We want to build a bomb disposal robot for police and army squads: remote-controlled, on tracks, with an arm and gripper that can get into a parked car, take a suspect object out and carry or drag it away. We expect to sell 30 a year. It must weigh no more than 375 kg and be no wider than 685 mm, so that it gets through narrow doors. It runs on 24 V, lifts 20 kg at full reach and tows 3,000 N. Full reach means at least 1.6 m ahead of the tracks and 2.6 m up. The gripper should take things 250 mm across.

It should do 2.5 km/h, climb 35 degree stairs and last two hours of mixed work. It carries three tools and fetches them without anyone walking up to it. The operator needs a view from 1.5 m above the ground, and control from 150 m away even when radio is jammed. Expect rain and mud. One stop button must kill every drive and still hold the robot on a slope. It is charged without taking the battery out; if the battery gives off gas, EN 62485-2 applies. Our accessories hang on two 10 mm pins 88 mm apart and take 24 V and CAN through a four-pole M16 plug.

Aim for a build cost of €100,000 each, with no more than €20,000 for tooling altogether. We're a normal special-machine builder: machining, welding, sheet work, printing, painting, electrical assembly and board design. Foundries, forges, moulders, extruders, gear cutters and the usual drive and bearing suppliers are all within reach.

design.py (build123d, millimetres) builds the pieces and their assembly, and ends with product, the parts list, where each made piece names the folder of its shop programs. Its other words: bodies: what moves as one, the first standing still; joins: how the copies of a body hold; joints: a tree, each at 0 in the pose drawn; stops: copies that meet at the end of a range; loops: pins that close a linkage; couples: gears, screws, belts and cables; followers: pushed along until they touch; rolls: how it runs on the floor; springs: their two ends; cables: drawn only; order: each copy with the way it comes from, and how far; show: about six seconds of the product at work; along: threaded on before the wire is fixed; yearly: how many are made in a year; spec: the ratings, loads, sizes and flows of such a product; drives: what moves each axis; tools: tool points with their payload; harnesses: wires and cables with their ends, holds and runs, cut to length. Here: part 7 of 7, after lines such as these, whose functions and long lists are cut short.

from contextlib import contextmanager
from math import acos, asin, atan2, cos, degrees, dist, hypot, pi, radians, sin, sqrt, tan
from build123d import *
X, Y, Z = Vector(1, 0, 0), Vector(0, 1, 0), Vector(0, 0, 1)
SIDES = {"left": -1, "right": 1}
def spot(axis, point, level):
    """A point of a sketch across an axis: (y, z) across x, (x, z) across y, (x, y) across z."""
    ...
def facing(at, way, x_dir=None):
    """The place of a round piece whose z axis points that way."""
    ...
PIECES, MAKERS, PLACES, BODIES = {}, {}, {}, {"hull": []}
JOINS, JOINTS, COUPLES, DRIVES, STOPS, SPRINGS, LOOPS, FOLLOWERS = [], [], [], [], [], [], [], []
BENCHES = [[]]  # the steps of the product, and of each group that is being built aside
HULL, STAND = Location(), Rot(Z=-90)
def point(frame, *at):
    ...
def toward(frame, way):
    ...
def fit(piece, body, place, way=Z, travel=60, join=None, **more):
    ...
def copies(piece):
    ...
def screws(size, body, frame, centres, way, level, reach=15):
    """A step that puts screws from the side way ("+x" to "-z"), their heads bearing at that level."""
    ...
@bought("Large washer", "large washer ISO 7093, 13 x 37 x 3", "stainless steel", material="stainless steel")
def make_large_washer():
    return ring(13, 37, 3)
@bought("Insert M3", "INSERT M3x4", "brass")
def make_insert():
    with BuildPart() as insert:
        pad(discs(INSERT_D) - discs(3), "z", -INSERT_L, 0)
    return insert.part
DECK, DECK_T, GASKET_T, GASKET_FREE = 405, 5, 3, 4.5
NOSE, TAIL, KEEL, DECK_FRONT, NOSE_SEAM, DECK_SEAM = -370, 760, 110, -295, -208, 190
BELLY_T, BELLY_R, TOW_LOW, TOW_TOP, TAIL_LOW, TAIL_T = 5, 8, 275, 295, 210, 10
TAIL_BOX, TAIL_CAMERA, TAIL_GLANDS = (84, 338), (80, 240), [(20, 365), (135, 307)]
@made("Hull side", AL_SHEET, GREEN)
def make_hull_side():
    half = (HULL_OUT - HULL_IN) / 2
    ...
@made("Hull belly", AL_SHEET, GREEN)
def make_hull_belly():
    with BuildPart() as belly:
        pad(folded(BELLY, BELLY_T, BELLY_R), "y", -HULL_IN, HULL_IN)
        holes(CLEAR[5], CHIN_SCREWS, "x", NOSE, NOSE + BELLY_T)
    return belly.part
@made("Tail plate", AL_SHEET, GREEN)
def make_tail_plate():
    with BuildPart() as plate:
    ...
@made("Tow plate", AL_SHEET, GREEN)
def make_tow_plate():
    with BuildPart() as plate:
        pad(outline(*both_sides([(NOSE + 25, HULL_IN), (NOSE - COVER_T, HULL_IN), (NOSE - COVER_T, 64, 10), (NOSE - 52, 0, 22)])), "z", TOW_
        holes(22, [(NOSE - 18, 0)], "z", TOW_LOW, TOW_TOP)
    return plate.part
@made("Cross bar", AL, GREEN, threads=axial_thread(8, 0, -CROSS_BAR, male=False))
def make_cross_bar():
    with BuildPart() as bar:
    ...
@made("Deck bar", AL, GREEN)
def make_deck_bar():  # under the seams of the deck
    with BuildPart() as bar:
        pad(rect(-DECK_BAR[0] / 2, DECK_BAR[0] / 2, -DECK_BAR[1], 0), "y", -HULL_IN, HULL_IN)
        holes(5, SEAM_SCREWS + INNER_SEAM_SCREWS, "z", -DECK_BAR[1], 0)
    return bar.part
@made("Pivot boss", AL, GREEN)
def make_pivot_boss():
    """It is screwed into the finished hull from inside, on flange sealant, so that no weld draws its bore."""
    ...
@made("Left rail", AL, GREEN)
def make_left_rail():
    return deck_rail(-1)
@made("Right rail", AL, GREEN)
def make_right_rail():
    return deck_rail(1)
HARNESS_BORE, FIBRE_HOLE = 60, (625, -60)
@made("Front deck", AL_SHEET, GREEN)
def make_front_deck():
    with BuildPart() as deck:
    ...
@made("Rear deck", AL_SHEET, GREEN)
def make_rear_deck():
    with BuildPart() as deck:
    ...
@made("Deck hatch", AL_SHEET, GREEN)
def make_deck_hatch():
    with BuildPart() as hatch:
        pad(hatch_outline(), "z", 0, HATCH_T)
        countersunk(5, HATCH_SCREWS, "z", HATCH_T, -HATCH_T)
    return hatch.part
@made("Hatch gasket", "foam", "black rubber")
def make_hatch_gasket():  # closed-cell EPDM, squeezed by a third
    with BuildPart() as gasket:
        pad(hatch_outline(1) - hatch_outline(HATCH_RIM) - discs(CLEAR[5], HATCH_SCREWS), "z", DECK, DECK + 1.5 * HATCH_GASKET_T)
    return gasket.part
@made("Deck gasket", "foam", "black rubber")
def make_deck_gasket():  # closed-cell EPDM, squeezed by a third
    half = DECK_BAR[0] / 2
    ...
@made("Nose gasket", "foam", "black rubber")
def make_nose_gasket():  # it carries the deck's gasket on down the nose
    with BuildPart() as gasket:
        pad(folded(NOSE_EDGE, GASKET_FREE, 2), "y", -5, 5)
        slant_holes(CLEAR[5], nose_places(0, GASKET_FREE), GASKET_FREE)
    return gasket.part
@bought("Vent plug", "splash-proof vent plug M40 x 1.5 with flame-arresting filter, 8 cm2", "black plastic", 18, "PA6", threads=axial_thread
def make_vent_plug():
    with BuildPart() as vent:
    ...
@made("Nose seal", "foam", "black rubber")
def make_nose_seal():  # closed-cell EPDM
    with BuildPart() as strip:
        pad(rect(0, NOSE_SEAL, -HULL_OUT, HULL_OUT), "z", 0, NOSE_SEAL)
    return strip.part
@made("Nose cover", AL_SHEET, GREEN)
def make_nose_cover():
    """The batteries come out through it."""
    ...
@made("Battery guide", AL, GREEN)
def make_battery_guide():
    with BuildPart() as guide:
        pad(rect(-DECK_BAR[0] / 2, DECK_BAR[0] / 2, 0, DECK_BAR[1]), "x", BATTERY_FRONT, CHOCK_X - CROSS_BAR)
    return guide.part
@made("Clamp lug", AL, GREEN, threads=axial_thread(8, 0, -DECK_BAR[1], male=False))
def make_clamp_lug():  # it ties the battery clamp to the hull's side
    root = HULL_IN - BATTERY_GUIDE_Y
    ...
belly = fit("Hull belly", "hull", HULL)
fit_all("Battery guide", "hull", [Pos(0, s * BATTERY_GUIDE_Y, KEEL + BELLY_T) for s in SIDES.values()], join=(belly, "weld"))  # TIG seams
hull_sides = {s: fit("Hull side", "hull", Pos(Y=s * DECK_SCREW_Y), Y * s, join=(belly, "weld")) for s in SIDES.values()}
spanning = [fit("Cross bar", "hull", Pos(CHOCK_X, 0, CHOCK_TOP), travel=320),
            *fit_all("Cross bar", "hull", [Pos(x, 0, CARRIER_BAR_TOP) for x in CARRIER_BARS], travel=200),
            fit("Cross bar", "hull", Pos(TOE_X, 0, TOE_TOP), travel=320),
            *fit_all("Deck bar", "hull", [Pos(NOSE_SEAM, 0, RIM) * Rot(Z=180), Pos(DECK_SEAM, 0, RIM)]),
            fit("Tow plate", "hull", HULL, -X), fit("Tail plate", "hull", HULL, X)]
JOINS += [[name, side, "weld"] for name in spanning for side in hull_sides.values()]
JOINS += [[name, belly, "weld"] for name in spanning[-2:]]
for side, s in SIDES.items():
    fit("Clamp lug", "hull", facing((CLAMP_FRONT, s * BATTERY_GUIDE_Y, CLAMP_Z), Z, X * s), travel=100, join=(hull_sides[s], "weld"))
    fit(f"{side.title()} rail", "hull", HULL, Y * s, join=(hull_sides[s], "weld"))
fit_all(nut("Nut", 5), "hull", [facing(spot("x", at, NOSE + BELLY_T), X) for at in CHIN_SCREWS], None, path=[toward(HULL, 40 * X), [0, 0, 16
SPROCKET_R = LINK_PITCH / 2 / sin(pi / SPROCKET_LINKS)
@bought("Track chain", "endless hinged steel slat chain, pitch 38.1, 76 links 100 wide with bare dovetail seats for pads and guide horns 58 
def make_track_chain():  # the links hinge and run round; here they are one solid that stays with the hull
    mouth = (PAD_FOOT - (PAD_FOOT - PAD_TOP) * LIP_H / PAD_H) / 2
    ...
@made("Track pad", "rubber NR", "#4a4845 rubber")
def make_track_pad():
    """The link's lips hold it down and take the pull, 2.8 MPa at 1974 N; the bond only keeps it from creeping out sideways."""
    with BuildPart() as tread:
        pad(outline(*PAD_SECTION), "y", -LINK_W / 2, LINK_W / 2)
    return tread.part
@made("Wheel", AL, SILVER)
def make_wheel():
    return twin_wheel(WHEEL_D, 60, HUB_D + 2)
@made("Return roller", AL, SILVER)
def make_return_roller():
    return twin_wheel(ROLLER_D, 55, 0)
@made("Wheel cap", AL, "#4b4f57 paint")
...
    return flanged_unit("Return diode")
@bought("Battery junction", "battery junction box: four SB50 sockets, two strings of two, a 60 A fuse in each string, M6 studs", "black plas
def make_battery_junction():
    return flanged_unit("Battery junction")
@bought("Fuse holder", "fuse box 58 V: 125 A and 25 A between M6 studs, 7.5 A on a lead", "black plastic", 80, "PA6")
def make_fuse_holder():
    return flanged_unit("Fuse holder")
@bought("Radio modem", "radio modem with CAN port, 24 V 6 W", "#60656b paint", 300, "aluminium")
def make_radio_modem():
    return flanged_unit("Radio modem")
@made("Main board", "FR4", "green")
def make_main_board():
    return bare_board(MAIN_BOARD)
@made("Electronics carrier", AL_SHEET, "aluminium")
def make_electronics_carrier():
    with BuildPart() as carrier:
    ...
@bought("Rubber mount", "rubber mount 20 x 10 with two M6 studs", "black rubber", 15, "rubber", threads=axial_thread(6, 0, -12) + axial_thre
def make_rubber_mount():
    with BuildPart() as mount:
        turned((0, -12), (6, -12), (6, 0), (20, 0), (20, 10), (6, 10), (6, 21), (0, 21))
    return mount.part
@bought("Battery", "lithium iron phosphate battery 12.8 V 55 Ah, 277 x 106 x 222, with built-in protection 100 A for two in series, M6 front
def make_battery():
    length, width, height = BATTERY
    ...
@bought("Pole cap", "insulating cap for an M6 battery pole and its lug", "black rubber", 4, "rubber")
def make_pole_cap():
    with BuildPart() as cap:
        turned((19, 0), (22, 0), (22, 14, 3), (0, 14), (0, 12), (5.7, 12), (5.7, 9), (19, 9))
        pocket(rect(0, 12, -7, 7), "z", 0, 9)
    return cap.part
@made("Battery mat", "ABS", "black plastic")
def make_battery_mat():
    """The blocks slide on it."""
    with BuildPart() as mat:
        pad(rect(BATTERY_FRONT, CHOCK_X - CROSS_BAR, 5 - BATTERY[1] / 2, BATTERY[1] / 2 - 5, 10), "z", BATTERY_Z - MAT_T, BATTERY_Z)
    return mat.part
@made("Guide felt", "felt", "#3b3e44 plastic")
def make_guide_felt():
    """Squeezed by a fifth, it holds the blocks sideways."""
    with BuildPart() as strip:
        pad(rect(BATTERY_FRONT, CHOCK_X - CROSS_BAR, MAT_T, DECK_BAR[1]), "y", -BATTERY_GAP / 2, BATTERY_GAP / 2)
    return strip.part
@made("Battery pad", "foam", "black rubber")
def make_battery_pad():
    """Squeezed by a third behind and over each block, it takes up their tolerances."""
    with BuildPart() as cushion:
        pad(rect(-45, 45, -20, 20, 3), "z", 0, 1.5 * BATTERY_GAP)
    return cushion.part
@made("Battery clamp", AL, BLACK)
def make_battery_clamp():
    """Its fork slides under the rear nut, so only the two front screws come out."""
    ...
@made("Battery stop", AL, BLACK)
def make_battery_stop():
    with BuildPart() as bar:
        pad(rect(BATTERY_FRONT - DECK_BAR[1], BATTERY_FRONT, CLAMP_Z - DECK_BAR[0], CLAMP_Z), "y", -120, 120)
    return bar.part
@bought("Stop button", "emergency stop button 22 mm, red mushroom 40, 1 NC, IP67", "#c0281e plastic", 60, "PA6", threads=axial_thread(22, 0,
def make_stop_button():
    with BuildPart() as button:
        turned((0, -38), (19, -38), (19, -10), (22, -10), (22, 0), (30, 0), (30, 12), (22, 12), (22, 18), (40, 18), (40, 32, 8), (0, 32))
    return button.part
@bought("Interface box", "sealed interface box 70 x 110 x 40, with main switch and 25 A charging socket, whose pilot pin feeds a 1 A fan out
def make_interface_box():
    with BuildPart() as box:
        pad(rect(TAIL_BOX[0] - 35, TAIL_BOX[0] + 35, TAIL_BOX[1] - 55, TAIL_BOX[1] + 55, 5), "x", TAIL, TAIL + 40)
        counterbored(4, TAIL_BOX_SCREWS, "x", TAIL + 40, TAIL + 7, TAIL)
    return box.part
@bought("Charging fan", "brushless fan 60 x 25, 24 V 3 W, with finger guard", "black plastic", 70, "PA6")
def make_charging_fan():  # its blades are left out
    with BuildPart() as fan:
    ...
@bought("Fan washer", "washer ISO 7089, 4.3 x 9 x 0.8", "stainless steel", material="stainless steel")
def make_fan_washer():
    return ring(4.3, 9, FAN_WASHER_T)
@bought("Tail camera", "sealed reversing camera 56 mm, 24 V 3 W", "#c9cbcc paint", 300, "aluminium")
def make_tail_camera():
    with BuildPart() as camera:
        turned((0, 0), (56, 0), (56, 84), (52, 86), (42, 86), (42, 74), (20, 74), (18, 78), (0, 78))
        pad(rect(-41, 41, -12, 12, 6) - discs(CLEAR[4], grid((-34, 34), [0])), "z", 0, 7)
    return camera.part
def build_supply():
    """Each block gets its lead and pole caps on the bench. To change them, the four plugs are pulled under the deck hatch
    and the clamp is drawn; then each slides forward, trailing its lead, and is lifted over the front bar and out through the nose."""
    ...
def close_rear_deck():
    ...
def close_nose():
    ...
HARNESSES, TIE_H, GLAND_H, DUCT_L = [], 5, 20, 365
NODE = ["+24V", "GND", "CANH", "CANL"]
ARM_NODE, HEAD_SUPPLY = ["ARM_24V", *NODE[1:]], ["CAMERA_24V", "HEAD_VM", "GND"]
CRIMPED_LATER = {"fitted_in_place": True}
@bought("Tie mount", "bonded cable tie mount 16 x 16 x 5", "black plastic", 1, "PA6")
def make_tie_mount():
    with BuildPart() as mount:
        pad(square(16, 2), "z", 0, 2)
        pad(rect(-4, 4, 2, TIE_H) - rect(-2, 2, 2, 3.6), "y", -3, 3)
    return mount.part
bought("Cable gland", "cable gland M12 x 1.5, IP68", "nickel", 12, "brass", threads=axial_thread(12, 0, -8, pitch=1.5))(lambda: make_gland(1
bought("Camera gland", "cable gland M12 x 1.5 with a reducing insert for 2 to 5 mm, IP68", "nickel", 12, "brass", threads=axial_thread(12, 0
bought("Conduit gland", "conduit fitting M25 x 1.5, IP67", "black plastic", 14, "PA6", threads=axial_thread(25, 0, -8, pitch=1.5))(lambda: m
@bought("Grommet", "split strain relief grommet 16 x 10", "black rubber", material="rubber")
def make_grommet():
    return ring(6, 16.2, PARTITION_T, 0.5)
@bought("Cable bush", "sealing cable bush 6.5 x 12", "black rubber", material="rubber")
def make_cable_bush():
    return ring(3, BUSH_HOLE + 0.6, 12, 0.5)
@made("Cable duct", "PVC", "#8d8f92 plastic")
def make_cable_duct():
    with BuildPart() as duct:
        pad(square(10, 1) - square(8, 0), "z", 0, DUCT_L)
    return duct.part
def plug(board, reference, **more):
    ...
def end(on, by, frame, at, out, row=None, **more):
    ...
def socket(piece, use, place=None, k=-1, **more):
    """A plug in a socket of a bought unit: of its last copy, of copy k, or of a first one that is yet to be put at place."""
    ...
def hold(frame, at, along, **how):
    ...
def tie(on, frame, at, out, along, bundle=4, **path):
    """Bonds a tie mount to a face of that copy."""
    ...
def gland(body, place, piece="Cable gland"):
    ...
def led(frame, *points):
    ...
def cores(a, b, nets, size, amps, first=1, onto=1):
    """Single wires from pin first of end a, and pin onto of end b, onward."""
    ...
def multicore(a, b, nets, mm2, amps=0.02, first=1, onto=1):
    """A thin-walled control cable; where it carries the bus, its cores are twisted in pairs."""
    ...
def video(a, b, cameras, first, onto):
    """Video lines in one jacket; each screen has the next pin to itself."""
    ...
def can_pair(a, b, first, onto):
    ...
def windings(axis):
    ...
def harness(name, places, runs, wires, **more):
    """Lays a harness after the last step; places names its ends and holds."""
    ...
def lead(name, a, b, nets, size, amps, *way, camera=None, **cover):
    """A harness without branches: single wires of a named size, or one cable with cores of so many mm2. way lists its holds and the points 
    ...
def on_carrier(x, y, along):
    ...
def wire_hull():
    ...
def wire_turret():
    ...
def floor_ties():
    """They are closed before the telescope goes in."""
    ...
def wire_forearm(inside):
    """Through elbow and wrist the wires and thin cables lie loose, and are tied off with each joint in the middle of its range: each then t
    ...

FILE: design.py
def wire_head(name, seat):
    k, pivot = len(PLACES["Pan drive"]), seat * Pos(Z=TILT_Z)
    bush = fit("Cable bush", f"{name} tilt", pivot * Pos(*POD_INLET, POD_GLAND_Z), -Z, 20, (f"Camera pod-{k}", "press"))
    lead(f"{name.title()} pod", end(f"Pan output-{k}", "lead", seat, (0, 0, FORK_FOOT), Z, X), socket("Zoom camera", "bus", **CRIMPED_LATER), HEAD_SUPPLY + NODE[2:], 0.08, 0.7,
         *led(seat, (0, 0, FORK_FOOT + FORK_BASE)), hold(pivot, (*POD_INLET, POD_GLAND_Z + 6), Z, by=bush), *led(pivot, (14, -22, 2)), camera=name.upper(), cover="sleeve")
    lead(f"{name.title()} tilt", end(f"Tilt drive-{k}", "lead", pivot, (8, POD_SIDE - TILT_L, -8), -Y, Z), socket("Zoom camera", "tilt"), HEAD_SUPPLY[1:] + NODE[2:], 0.08, 0.3)
    for number, (side, (y, z)) in enumerate(zip(SIDES, LAMPS), 2 * k - 1):
        lead(f"{name.title()} {side} lamp", end(f"Spot lamp-{number}", "lead", pivot, (LAMP_FRONT + 32, y, z), X, Y), socket("Zoom camera", side), NODE[:2], 0.08, 0.15,
             *led(pivot, (-14, y * 2 / 3, 52), (-6, y / 2, 34), (6, y / 3 - 4, 22)))

def wire_outside():
    def on_mast(z, out=-Y, along=Z):
        return tie("Mast tube-1", MAST, out * MAST_W / 2 + Z * z, out, along, 5)

    head_gland, lift_gland = (gland("hull", facing(spot("x", at, TAIL), X)) for at in TAIL_GLANDS)
    harness("Mast head", {"J10": plug("Main", "J10", **CRIMPED_LATER), "g1": head_gland, "t1": on_mast(480), "t2": on_mast(610), "t3": on_mast(735), "t4": on_mast(860), "t5": on_mast(CHAIN_FROM + 26, X, -Z),
                          "g2": {**gland("mast", MAST_HEAD * Pos(MAST_EYE)), "along": [0, 0, -1]}, "head": socket("Pan drive", "bus")},
            [{"via": ["J10", *led(HULL, (620, 26, 355)), "g1", *led(HULL, (812, 35, 385), (812, 120, 425)), "t1", "t2", "t3", "t4", *led(MAST, (12, -42, 925), (38, -22, 945)), "t5"], "cover": "sleeve"},
             {"via": ["t5", *led(MAST, (CHAIN_X, 0, CHAIN_BEND), (CHAIN_X + CHAIN_R, 0, CHAIN_BEND - CHAIN_R), (*MAST_EYE, CHAIN_BEND)), "g2"], "chain": True}, {"via": ["g2", "head"], "cover": "sleeve"}],
            [], cables=[multicore("J10", "head", HEAD_SUPPLY, 0.08, 0.9), can_pair("J10", "head", 4, 4), video("J10", "head", ["MAST"], 6, 6)])
    fit("Cable bush", "hull", MAST * facing((0, -26, MAST_INLET_Z), -Y), travel=15, join=("Mast tube-1", "press"))
    lead("Mast lift", plug("Main", "J12", **CRIMPED_LATER), end("Mast actuator-1", "lead", MAST, (0, -19, MAST_INLET_Z), -Y, X), windings("MAST"), 0.5, 2,
         *led(HULL, (590, -10, 345)), on_carrier(635, 85, (1, 2, 0)), lift_gland, *led(HULL, (808, 132, 280), (810, 128, 215), (810, 146, MAST_INLET_Z)), cover="sleeve")


def wire_fibre():
    harness("Fibre modem", {"J8": plug("Main", "J8", after="Mast tube-1", **CRIMPED_LATER), "drum": socket("Fibre drum", "bus"),
                            "g": hold(HULL, (*FIBRE_HOLE, DECK + 12), Z, by=f"Cable gland-{len(PLACES['Cable gland'])}")},
            [{"via": ["J8", "g", *led(HULL, (628, -75, 460), (615, -115, 450)), "drum"], "cover": "sleeve"}],
            cores("J8", "drum", ["DRUM_VM"], "AWG22 PTFE", 1.5, 7, 7), cables=[multicore("J8", "drum", NODE, 0.14, 0.25), video("J8", "drum", ["FIBRE"], 5, 5)])


def wire_aerial():
    fit("Cable bush", "turret", facing(spot("x", AERIAL_HOLE, TURRET_REAR - 13.5), X), travel=20, join=("Turret back-1", "press"))
    harness("Aerial", {"radio": socket("Radio modem", "aerial", **CRIMPED_LATER), "aerial": end("Aerial-1", "lead", Pos(*AERIAL_AT, 492), (0, 9, 7), Y)},
            [["radio", *led(RADIO, (0, -20, 72), (0, -35, 45), (0, -53, 22), (0, -72, 22)), "aerial"]], [], cables=[{"kind": "coax RG316", "d": 2.5, "from": "radio", "to": "aerial"}])


# ---------------------------------------------------------------- from the running chassis to the finished robot

build_supply()
wire_hull()
close_nose()
build_turret()
wire_turret()
build_upper_arm()
fit("Forearm housing", "elbow", FORE, -Y)
screws("Cap M8x20", "elbow", FORE, ELBOW_BOLTS, "-y", FORE_FLOOR)
forearm_ties = floor_ties()
build_telescope()
fit("Head arm", "elbow", FORE)
screws("Cap M6x25", "elbow", FORE, HEAD_ARM_SCREWS, "+z", FORE_HIGH + 15)
build_head("arm", "elbow", ELBOW_HEAD, "Star knob", 18)
wire_forearm(forearm_ties)
close_forearm()
build_mast()
wire_outside()
close_rear_deck()
close_turret()
build_magazine()
wire_fibre()


# ---------------------------------------------------------------- the robot

GRIP_POINT, PAYLOAD = (INNER_PIVOT[0] - FINGER_L - 80, 0, 0), 20  # kg, at full reach


def driven(way):
    return {"roll": way, **{f"{side} track": round(degrees(way / SPROCKET_R)) for side in SIDES}}


def arm_at(*values):
    return dict(zip(("turret", "shoulder", "elbow", "telescope", "wrist", "wrist roll"), values))


AT_THE_OBJECT = arm_at(25, -8, -25, 230, 75, 0)

if __name__ == "__main__":
    assembly = Compound(children=[
        *copies("Hull belly"),  # Hull belly
        *copies("Battery guide"),  # Battery guide
        *copies("Hull side"),  # Hull side
        *copies("Cross bar"),  # Cross bar
        *copies("Deck bar"),  # Deck bar
        *copies("Clamp lug"),  # Clamp lug
        *copies("Tow plate"),  # Tow plate
        *copies("Tail plate"),  # Tail plate
        *copies("Left rail"),  # Left rail
        *copies("Right rail"),  # Right rail
        *copies("Button screw M5x10"),  # Button screw M5x10
        *copies("Button screw M5x12"),  # Button screw M5x12
        *copies("Nut M5"),  # Nut M5
        *copies("Track drive"),  # Track drive
        *copies("Track drive shaft"),  # Track drive shaft
        *copies("Cap screw M8x25"),  # Cap screw M8x25
        *copies("Key 12x8x56"),  # Key 12x8x56
        *copies("Sprocket drum"),  # Sprocket drum
        *copies("Sprocket ring"),  # Sprocket ring
        *copies("Sunk screw M6x20"),  # Sunk screw M6x20
        *copies("Shaft end washer"),  # Shaft end washer
        *copies("Cap screw M12x30"),  # Cap screw M12x30
        *copies("Sprocket dish"),  # Sprocket dish
        *copies("Sunk screw M5x16"),  # Sunk screw M5x16
        *copies("Axle bracket"),  # Axle bracket
        *copies("Cap screw M8x20"),  # Cap screw M8x20
        *copies("Pivot boss"),  # Pivot boss
        *copies("Crank bush"),  # Crank bush
        *copies("Crank pivot"),  # Crank pivot
        *copies("Pivot seal"),  # Pivot seal
        *copies("Left bell crank"),  # Left bell crank
        *copies("Large washer"),  # Large washer
        *copies("Hex screw M12x20"),  # Hex screw M12x20
        *copies("Short post"),  # Short post
        *copies("Long post"),  # Long post
        *copies("Stop sleeve"),  # Stop sleeve
        *copies("Stop buffer"),  # Stop buffer
        *copies("Hex screw M12x35"),  # Hex screw M12x35
        *copies("Wheel spring"),  # Wheel spring
        *copies("Tensioner guide"),  # Tensioner guide
        *copies("Idler slide"),  # Idler slide
        *copies("Tensioner cover"),  # Tensioner cover
        *copies("Hex screw M8x35"),  # Hex screw M8x35
        *copies("Rod M8x175"),  # Rod M8x175
        *copies("Lock nut M8"),  # Lock nut M8
        *copies("Buffer washer"),  # Buffer washer
        *copies("Tension buffer"),  # Tension buffer
        *copies("Tensioner head"),  # Tensioner head
        *copies("Axle"),  # Axle
        *copies("Wheel"),  # Wheel
        *copies("Bearing 6204 inner"),  # Bearing 6204 inner
        *copies("Bearing 6204 outer"),  # Bearing 6204 outer
        *copies("Bearing spacer"),  # Bearing spacer
        *copies("Axle nut"),  # Axle nut
        *copies("Wheel cap"),  # Wheel cap
        *copies("Return roller"),  # Return roller
        *copies("Roller cap"),  # Roller cap
        *copies("Track chain"),  # Track chain
        *copies("Track pad"),  # Track pad
        *copies("Right bell crank"),  # Right bell crank
        *copies("Battery mat"),  # Battery mat
        *copies("Guide felt"),  # Guide felt
        *copies("Battery"),  # Battery
        *copies("Battery pad"),  # Battery pad
        *copies("Pole cap"),  # Pole cap
        *copies("Rod M8x140"),  # Rod M8x140
        *copies("Battery clamp"),  # Battery clamp
        *copies("Battery stop"),  # Battery stop
        *copies("Rubber mount"),  # Rubber mount
        *copies("Electronics carrier"),  # Electronics carrier
        *copies("Track amplifier"),  # Track amplifier
        *copies("Cap screw M4x8"),  # Cap screw M4x8
        *copies("Contactor"),  # Contactor
        *copies("Fuse holder"),  # Fuse holder
        *copies("Distributor"),  # Distributor
        *copies("Battery junction"),  # Battery junction
        *copies("Return diode"),  # Return diode
        *copies("Board spacer"),  # Board spacer
        *copies("Main board"),  # Main board
        *copies("Cap screw M3x12"),  # Cap screw M3x12
        *copies("Lock nut M6"),  # Lock nut M6
        *copies("Stop button"),  # Stop button
        *copies("Capped socket"),  # Capped socket
        *copies("Interface box"),  # Interface box
        *copies("Tail camera"),  # Tail camera
        *copies("Cap screw M4x16"),  # Cap screw M4x16
        *copies("Tie mount"),  # Tie mount
        *copies("Deck gasket"),  # Deck gasket
        *copies("Front deck"),  # Front deck
        *copies("Nose seal"),  # Nose seal
        *copies("Nose gasket"),  # Nose gasket
        *copies("Nose cover"),  # Nose cover
        *copies("Button screw M5x16"),  # Button screw M5x16
        *copies("Base plate"),  # Base plate
        *copies("Button screw M10x35"),  # Button screw M10x35
        *copies("Button screw M5x35"),  # Button screw M5x35
        *copies("Lashing block"),  # Lashing block
        *copies("Cap screw M6x25"),  # Cap screw M6x25
        *copies("Vent plug"),  # Vent plug
        *copies("Slip ring gasket"),  # Slip ring gasket
        *copies("Turret slip ring"),  # Turret slip ring
        *copies("Turret slip ring rotor"),  # Turret slip ring rotor
        *copies("Rotor cushion"),  # Rotor cushion
        *copies("Drag ring"),  # Drag ring
        *copies("Stop puck"),  # Stop puck
        *copies("Slewing ring inner"),  # Slewing ring inner
        *copies("Slewing ring outer"),  # Slewing ring outer
        *copies("Slew gear"),  # Slew gear
        *copies("Sunk screw M8x70"),  # Sunk screw M8x70
        *copies("Encoder ring 86"),  # Encoder ring 86
        *copies("Turret skirt"),  # Turret skirt
        *copies("Sunk screw M8x25"),  # Sunk screw M8x25
        *copies("Turret floor"),  # Turret floor
        *copies("Dowel 10x24"),  # Dowel 10x24
        *copies("Turret front"),  # Turret front
        *copies("Turret back"),  # Turret back
        *copies("Sunk screw M6x25"),  # Sunk screw M6x25
        *copies("Sunk screw M8x30"),  # Sunk screw M8x30
        *copies("Radio modem"),  # Radio modem
        *copies("Cap screw M4x10"),  # Cap screw M4x10
        *copies("Slew block"),  # Slew block
        *copies("Bearing 7006 inner"),  # Bearing 7006 inner
        *copies("Bearing 7006 outer"),  # Bearing 7006 outer
        *copies("Pinion spacer"),  # Pinion spacer
        *copies("Slew pinion"),  # Slew pinion
        *copies("Key 8x5x32"),  # Key 8x5x32
        *copies("Rotor fork"),  # Rotor fork
        *copies("Angle reader"),  # Angle reader
        *copies("Sunk screw M3x10"),  # Sunk screw M3x10
        *copies("Cap screw M8x60"),  # Cap screw M8x60
        *copies("Clutch hub"),  # Clutch hub
        *copies("Clutch lining"),  # Clutch lining
        *copies("Worm wheel"),  # Worm wheel
        *copies("Pressure plate"),  # Pressure plate
        *copies("Turret disc spring"),  # Turret disc spring
        *copies("Clutch nut"),  # Clutch nut
        *copies("Worm cartridge"),  # Worm cartridge
        *copies("Bearing 7003 inner"),  # Bearing 7003 inner
        *copies("Bearing 7003 outer"),  # Bearing 7003 outer
        *copies("Worm"),  # Worm
        *copies("Slotted nut M17"),  # Slotted nut M17
        *copies("Turret motor"),  # Turret motor
        *copies("Turret motor shaft"),  # Turret motor shaft
        *copies("Dowel 4x14"),  # Dowel 4x14
        *copies("Cap screw M4x60"),  # Cap screw M4x60
        *copies("Dowel 4x24"),  # Dowel 4x24
        *copies("Worm cover"),  # Worm cover
        *copies("Button screw M4x16"),  # Button screw M4x16
        *copies("Grease nipple"),  # Grease nipple
        *copies("Turret board"),  # Turret board
        *copies("Camera shelf"),  # Camera shelf
        *copies("Sunk screw M4x25"),  # Sunk screw M4x25
        *copies("Camera"),  # Camera
        *copies("Camera lamp"),  # Camera lamp
        *copies("Camera gasket"),  # Camera gasket
        *copies("Left tower"),  # Left tower
        *copies("Dowel 12x40"),  # Dowel 12x40
        *copies("Reducer spacer"),  # Reducer spacer
        *copies("Left liner"),  # Left liner
        *copies("Face seal"),  # Face seal
        *copies("Shoulder reducer carrier"),  # Shoulder reducer carrier
        *copies("Shoulder reducer case"),  # Shoulder reducer case
        *copies("Shoulder reducer input"),  # Shoulder reducer input
        *copies("Key 8x5x20"),  # Key 8x5x20
        *copies("Shoulder disc spring"),  # Shoulder disc spring
        *copies("Shoulder motor"),  # Shoulder motor
        *copies("Shoulder motor shaft"),  # Shoulder motor shaft
        *copies("Cap screw M8x40"),  # Cap screw M8x40
        *copies("Arm spine"),  # Arm spine
        *copies("Button screw M4x8"),  # Button screw M4x8
        *copies("Stub axle"),  # Stub axle
        *copies("Cap screw M8x50"),  # Cap screw M8x50
        *copies("Right tower"),  # Right tower
        *copies("Right liner"),  # Right liner
        *copies("Turret roof"),  # Turret roof
        *copies("Dowel 8x26"),  # Dowel 8x26
        *copies("Pull dowel"),  # Pull dowel
        *copies("Cap screw M10x35"),  # Cap screw M10x35
        *copies("Bearing 6012 inner"),  # Bearing 6012 inner
        *copies("Bearing 6012 outer"),  # Bearing 6012 outer
        *copies("Encoder ring 88"),  # Encoder ring 88
        *copies("Camera pedestal"),  # Camera pedestal
        *copies("Cap screw M5x16"),  # Cap screw M5x16
        *copies("Camera gland"),  # Camera gland
        *copies("Cable gland"),  # Cable gland
        *copies("Elbow reducer carrier"),  # Elbow reducer carrier
        *copies("Elbow reducer case"),  # Elbow reducer case
        *copies("Elbow reducer input"),  # Elbow reducer input
        *copies("Encoder ring 150"),  # Encoder ring 150
        *copies("Elbow disc spring"),  # Elbow disc spring
        *copies("Elbow motor"),  # Elbow motor
        *copies("Elbow motor shaft"),  # Elbow motor shaft
        *copies("Elbow gear case"),  # Elbow gear case
        *copies("Cap screw M8x30"),  # Cap screw M8x30
        *copies("Cable trumpet"),  # Cable trumpet
        *copies("Sunk screw M3x8"),  # Sunk screw M3x8
        *copies("Arm board"),  # Arm board
        *copies("Arm buffer"),  # Arm buffer
        *copies("Left arm shell"),  # Left arm shell
        *copies("Loop block"),  # Loop block
        *copies("Sunk screw M5x40"),  # Sunk screw M5x40
        *copies("Button screw M3x6"),  # Button screw M3x6
        *copies("Conduit gland"),  # Conduit gland
        *copies("Elbow seal"),  # Elbow seal
        *copies("Forearm housing"),  # Forearm housing
        *copies("Slider tube"),  # Slider tube
        *copies("Slider flange"),  # Slider flange
        *copies("Cable duct"),  # Cable duct
        *copies("Wrist block"),  # Wrist block
        *copies("Wrist housing"),  # Wrist housing
        *copies("Wrist reducer case"),  # Wrist reducer case
        *copies("Wrist reducer output"),  # Wrist reducer output
        *copies("Wrist reducer input"),  # Wrist reducer input
        *copies("Gripper cheek"),  # Gripper cheek
        *copies("Dowel 8x55"),  # Dowel 8x55
        *copies("Inner link"),  # Inner link
        *copies("Jaw pin"),  # Jaw pin
        *copies("Outer link"),  # Outer link
        *copies("Crosshead"),  # Crosshead
        *copies("Jaw"),  # Jaw
        *copies("Jaw pad"),  # Jaw pad
        *copies("Jaw facing"),  # Jaw facing
        *copies("Sunk screw M4x12"),  # Sunk screw M4x12
        *copies("Pin washer"),  # Pin washer
        *copies("Gripper nose"),  # Gripper nose
        *copies("Sunk screw M5x25"),  # Sunk screw M5x25
        *copies("Palm"),  # Palm
        *copies("Cable bush"),  # Cable bush
        *copies("Thrust washer"),  # Thrust washer
        *copies("Grip screw"),  # Grip screw
        *copies("Grip motor"),  # Grip motor
        *copies("Grip motor shaft"),  # Grip motor shaft
        *copies("Sunk screw M3x25"),  # Sunk screw M3x25
        *copies("Roll bearing outer"),  # Roll bearing outer
        *copies("Roll bearing inner"),  # Roll bearing inner
        *copies("Roll spindle"),  # Roll spindle
        *copies("Cap screw M6x50"),  # Cap screw M6x50
        *copies("Key 6x6x12"),  # Key 6x6x12
        *copies("Roll gear"),  # Roll gear
        *copies("Circlip"),  # Circlip
        *copies("Bearing 6902 inner"),  # Bearing 6902 inner
        *copies("Bearing 6902 outer"),  # Bearing 6902 outer
        *copies("Cap screw M5x20"),  # Cap screw M5x20
        *copies("Wrist partition"),  # Wrist partition
        *copies("Roll motor"),  # Roll motor
        *copies("Roll motor shaft"),  # Roll motor shaft
        *copies("Sunk screw M3x16"),  # Sunk screw M3x16
        *copies("Key 3x3x22"),  # Key 3x3x22
        *copies("Roll pinion"),  # Roll pinion
        *copies("Set screw M4x4"),  # Set screw M4x4
        *copies("Pinion bridge"),  # Pinion bridge
        *copies("Cap screw M5x40"),  # Cap screw M5x40
        *copies("Dowel 6x16"),  # Dowel 6x16
        *copies("Sunk screw M4x20"),  # Sunk screw M4x20
        *copies("Slip ring"),  # Slip ring
        *copies("Slip ring rotor"),  # Slip ring rotor
        *copies("Rotor sleeve"),  # Rotor sleeve
        *copies("Cap screw M3x10"),  # Cap screw M3x10
        *copies("Sunk screw M5x20"),  # Sunk screw M5x20
        *copies("Wrist disc spring"),  # Wrist disc spring
        *copies("Wrist motor"),  # Wrist motor
        *copies("Wrist motor shaft"),  # Wrist motor shaft
        *copies("Encoder ring 51"),  # Encoder ring 51
        *copies("Wrist lid"),  # Wrist lid
        *copies("Grease plug"),  # Grease plug
        *copies("Slider bezel"),  # Slider bezel
        *copies("Slider wiper"),  # Slider wiper
        *copies("Slider guide"),  # Slider guide
        *copies("Slider tail"),  # Slider tail
        *copies("Lead nut"),  # Lead nut
        *copies("Nut sleeve"),  # Nut sleeve
        *copies("Cap screw M4x20"),  # Cap screw M4x20
        *copies("Lead screw"),  # Lead screw
        *copies("Forearm bulkhead"),  # Forearm bulkhead
        *copies("Telescope motor"),  # Telescope motor
        *copies("Telescope motor shaft"),  # Telescope motor shaft
        *copies("Bearing 3200 inner"),  # Bearing 3200 inner
        *copies("Bearing 3200 outer"),  # Bearing 3200 outer
        *copies("Slotted nut M10"),  # Slotted nut M10
        *copies("Bearing retainer"),  # Bearing retainer
        *copies("Button screw M4x12"),  # Button screw M4x12
        *copies("Pulley"),  # Pulley
        *copies("Belt"),  # Belt
        *copies("Set screw M4x8"),  # Set screw M4x8
        *copies("Button screw M5x20"),  # Button screw M5x20
        *copies("Slider gib"),  # Slider gib
        *copies("Set screw M6x25"),  # Set screw M6x25
        *copies("Nut M6"),  # Nut M6
        *copies("Socket plate"),  # Socket plate
        *copies("Head arm"),  # Head arm
        *copies("Head socket"),  # Head socket
        *copies("Cap screw M5x30"),  # Cap screw M5x30
        *copies("Pan drive"),  # Pan drive
        *copies("Pan output"),  # Pan output
        *copies("Camera fork"),  # Camera fork
        *copies("Cap screw M4x30"),  # Cap screw M4x30
        *copies("Fork disc"),  # Fork disc
        *copies("Camera pod"),  # Camera pod
        *copies("Zoom camera"),  # Zoom camera
        *copies("Spot lamp"),  # Spot lamp
        *copies("Tilt drive"),  # Tilt drive
        *copies("Tilt output"),  # Tilt output
        *copies("Cap screw M3x16"),  # Cap screw M3x16
        *copies("Trunnion"),  # Trunnion
        *copies("Fork cover"),  # Fork cover
        *copies("Pod dome"),  # Pod dome
        *copies("Insert M3"),  # Insert M3
        *copies("Button screw M3x8"),  # Button screw M3x8
        *copies("Star knob"),  # Star knob
        *copies("Grommet"),  # Grommet
        *copies("Wrist cap"),  # Wrist cap
        *copies("Button screw M4x10"),  # Button screw M4x10
        *copies("Wrist duct"),  # Wrist duct
        *copies("Button screw M4x35"),  # Button screw M4x35
        *copies("Forearm cover"),  # Forearm cover
        *copies("Mount post"),  # Mount post
        *copies("Service cap"),  # Service cap
        *copies("Cap bar"),  # Cap bar
        *copies("Button screw M5x6"),  # Button screw M5x6
        *copies("Mount plate"),  # Mount plate
        *copies("Wing screw"),  # Wing screw
        *copies("Mast tube"),  # Mast tube
        *copies("Mast foot"),  # Mast foot
        *copies("Mast bracket"),  # Mast bracket
        *copies("Mast actuator"),  # Mast actuator
        *copies("Mast actuator rod"),  # Mast actuator rod
        *copies("Mast bush"),  # Mast bush
        *copies("Mast wiper"),  # Mast wiper
        *copies("Mast riser"),  # Mast riser
        *copies("Mast crown"),  # Mast crown
        *copies("Energy chain"),  # Energy chain
        *copies("Energy chain end"),  # Energy chain end
        *copies("Set screw M6x16"),  # Set screw M6x16
        *copies("Rear deck"),  # Rear deck
        *copies("Charging fan"),  # Charging fan
        *copies("Fan washer"),  # Fan washer
        *copies("Hatch gasket"),  # Hatch gasket
        *copies("Deck hatch"),  # Deck hatch
        *copies("Sunk screw M5x12"),  # Sunk screw M5x12
        *copies("Breather"),  # Breather
        *copies("Aerial foot"),  # Aerial foot
        *copies("Aerial"),  # Aerial
        *copies("Left turret cover"),  # Left turret cover
        *copies("Right turret cover"),  # Right turret cover
        *copies("Video transmitter"),  # Video transmitter
        *copies("Motor hood"),  # Motor hood
        *copies("Hood catch"),  # Hood catch
        *copies("Catch keeper"),  # Catch keeper
        *copies("Right arm shell"),  # Right arm shell
        *copies("Magazine base"),  # Magazine base
        *copies("Hood skin"),  # Hood skin
        *copies("Hood side"),  # Hood side
        *copies("Magazine pier"),  # Magazine pier
        *copies("Hood block"),  # Hood block
        *copies("Pull knob"),  # Pull knob
        *copies("Hood handle"),  # Hood handle
        *copies("Fibre drum"),  # Fibre drum
        *copies("Pier back"),  # Pier back
        *copies("Fibre eyelet"),  # Fibre eyelet
        *copies("Hex screw M6x10"),  # Hex screw M6x10
        *copies("Hose rail"),  # Hose rail
        *copies("Sunk screw M6x16"),  # Sunk screw M6x16
        *copies("Foot washer"),  # Foot washer
        *copies("Cap screw M6x20"),  # Cap screw M6x20
        *copies("Magazine shelf"),  # Magazine shelf
        *copies("Guide rib"),  # Guide rib
        *copies("Tool guide"),  # Tool guide
        *copies("Hose bracket"),  # Hose bracket
        *copies("Fibre hose"),  # Fibre hose
    ])

product = {
    "name": "TEODor tracked bomb disposal robot",
    "yearly": 30,

    "pieces": {name: PIECES[name] for name in PLACES},
    "bodies": BODIES,
    "joins": JOINS,
    "joints": JOINTS,
    "stops": STOPS,
    "loops": LOOPS,
    "couples": COUPLES,
    "followers": FOLLOWERS,
    "springs": SPRINGS,
    "drives": DRIVES,
    "tools": [{"on": "Palm-1", "at": point(GRIPPER, *GRIP_POINT), "payload_kg": PAYLOAD}],
    # Rails. BAT: two strings of two 12.8 V 55 Ah lithium batteries, each block on a plug and each string on a 60 A fuse, behind a 125 A fuse;
    #     they are charged to 90 percent at 22 A by "Charging", behind a 25 A fuse, and the charger's pilot pin then runs the fan.
    #   VM, 24 V 90 A, 150 A for a short time on stairs or towing: BAT through the contactor. Breakers: 70 A to each track amplifier,
    #     30 A to the turret board, 30 A to the arm board (ARM_VM), both through the turret's slip ring, 15 A to the main board (9 A). Every bridge
    #     reports its current, and each board holds its sum to 30 A. Fuses at the bridges: turret and elbow 15 A, telescope 12, wrist 8, roll and grip 5, mast 2.5.
    #   RELEASE, 2 A on a 3 A fuse: VM through the main board's stop relay. It enables the track amplifiers and alone feeds the track brakes.
    #   DRUM_VM, 1.5 A on a 2.5 A fuse: VM through the same relay, for the fibre rewinder.
    #   TOOL_VM, 3 A on a 4 A fuse on each board: VM, with CAN, to the accessory sockets of tail ("Tail sockets"), tower ("Tower socket") and forearm ("Forearm").
    #     Tools and disarming devices bring their own certified, key-armed control units. The fourth socket in the tail is for diagnosis.
    #   BRAKE_24V, 2 A: VM through a fuse on the turret board and one on the arm board.
    #   HEAD_VM, 1 A: VM through a fuse on the main board and one on the arm board, for the pan and tilt drives.
    #   SWITCHED, 5.5 A: BAT through a 7.5 A fuse and the main switch. It feeds +24V (1.6 A on a 3 A fuse: controllers, coils, fibre modem and tail camera),
    #     the mast head's CAMERA_24V (0.9 A on 1.5 A) and ARM_24V (3 A on 4 A: controllers and cameras of turret and arm, the arm's two behind 2 A).
    #   +5V, 1 A: a converter on each board, for its controller and encoders.
    # Track motors, brakes and encoders: their amplifiers, by the "Track" leads; CAN by "Amplifier bus".
    # Turret and shoulder motors, brakes and encoders: bridges and switches of the turret board, by "motor" and "encoder" leads.
    # Elbow motor, brake and encoder: arm board, by "Elbow drive". Telescope, wrist and roll (both with brakes) and grip motors and
    #   their encoders: arm board, by "Forearm", and past the slip ring by "Grip motor".
    # Mast actuator: main board, by "Mast lift". Pan and tilt drives have their own CAN drivers, on "Forearm" and "Mast head".
    # The six video signals come by coax to the turret board, which sends the chosen one to the transmitter and to the fibre drum.
    # The stop button and the main board's watchdog output lie in series with the coils of contactor and stop relay. The contactor cuts every drive and tool;
    #   the relay takes RELEASE away, so the track brakes close even while the motors feed back. The return diode holds VM to the battery's voltage. The cameras stay on.
    # A tilt sensor on the main board and the arm's encoders let the controller stop arm and tracks before the robot tips.
    "cables": [{"d": 6, "finish": "#dedcd4 plastic", "through": [["hull", point(HULL, *at), toward(HULL, way)] for at, way in HOSE_LANYARD]}],
    "harnesses": HARNESSES,
    "order": BENCHES[0],
    "rolls": {"along": toward(HULL, -X), "wheels": []},
    "spec": {"grams": 375000, "size": [685, None, None], "volts": 24,
             "loads": [{"on": "Tow plate-1", "newtons": 3000, "way": toward(HULL, -X), "at": point(HULL, NOSE - 29, 0, (TOW_LOW + TOW_TOP) / 2)}]},
    "show": [
        {"move": {**driven(350), **arm_at(0, -35, 20, 0, 5, 0), "jaws": JAWS_OPEN, "mast": 250, "mast pan": 40}, "seconds": 1.8},
        {"move": {**AT_THE_OBJECT, "arm tilt": 35, "mast tilt": -35}, "seconds": 1.8},
        {"move": {**AT_THE_OBJECT, "jaws": 2}, "seconds": 0.7},
        {"move": {**arm_at(25, -80, 50, -30, 20, 90), "arm pan": 40, "arm tilt": -25}, "seconds": 1.8},
        {"move": {**driven(0), **arm_at(-110, -80, 50, -30, 20, 180), "arm pan": -80, "mast pan": -80, "mast tilt": 25}, "seconds": 1.8},
    ],
}
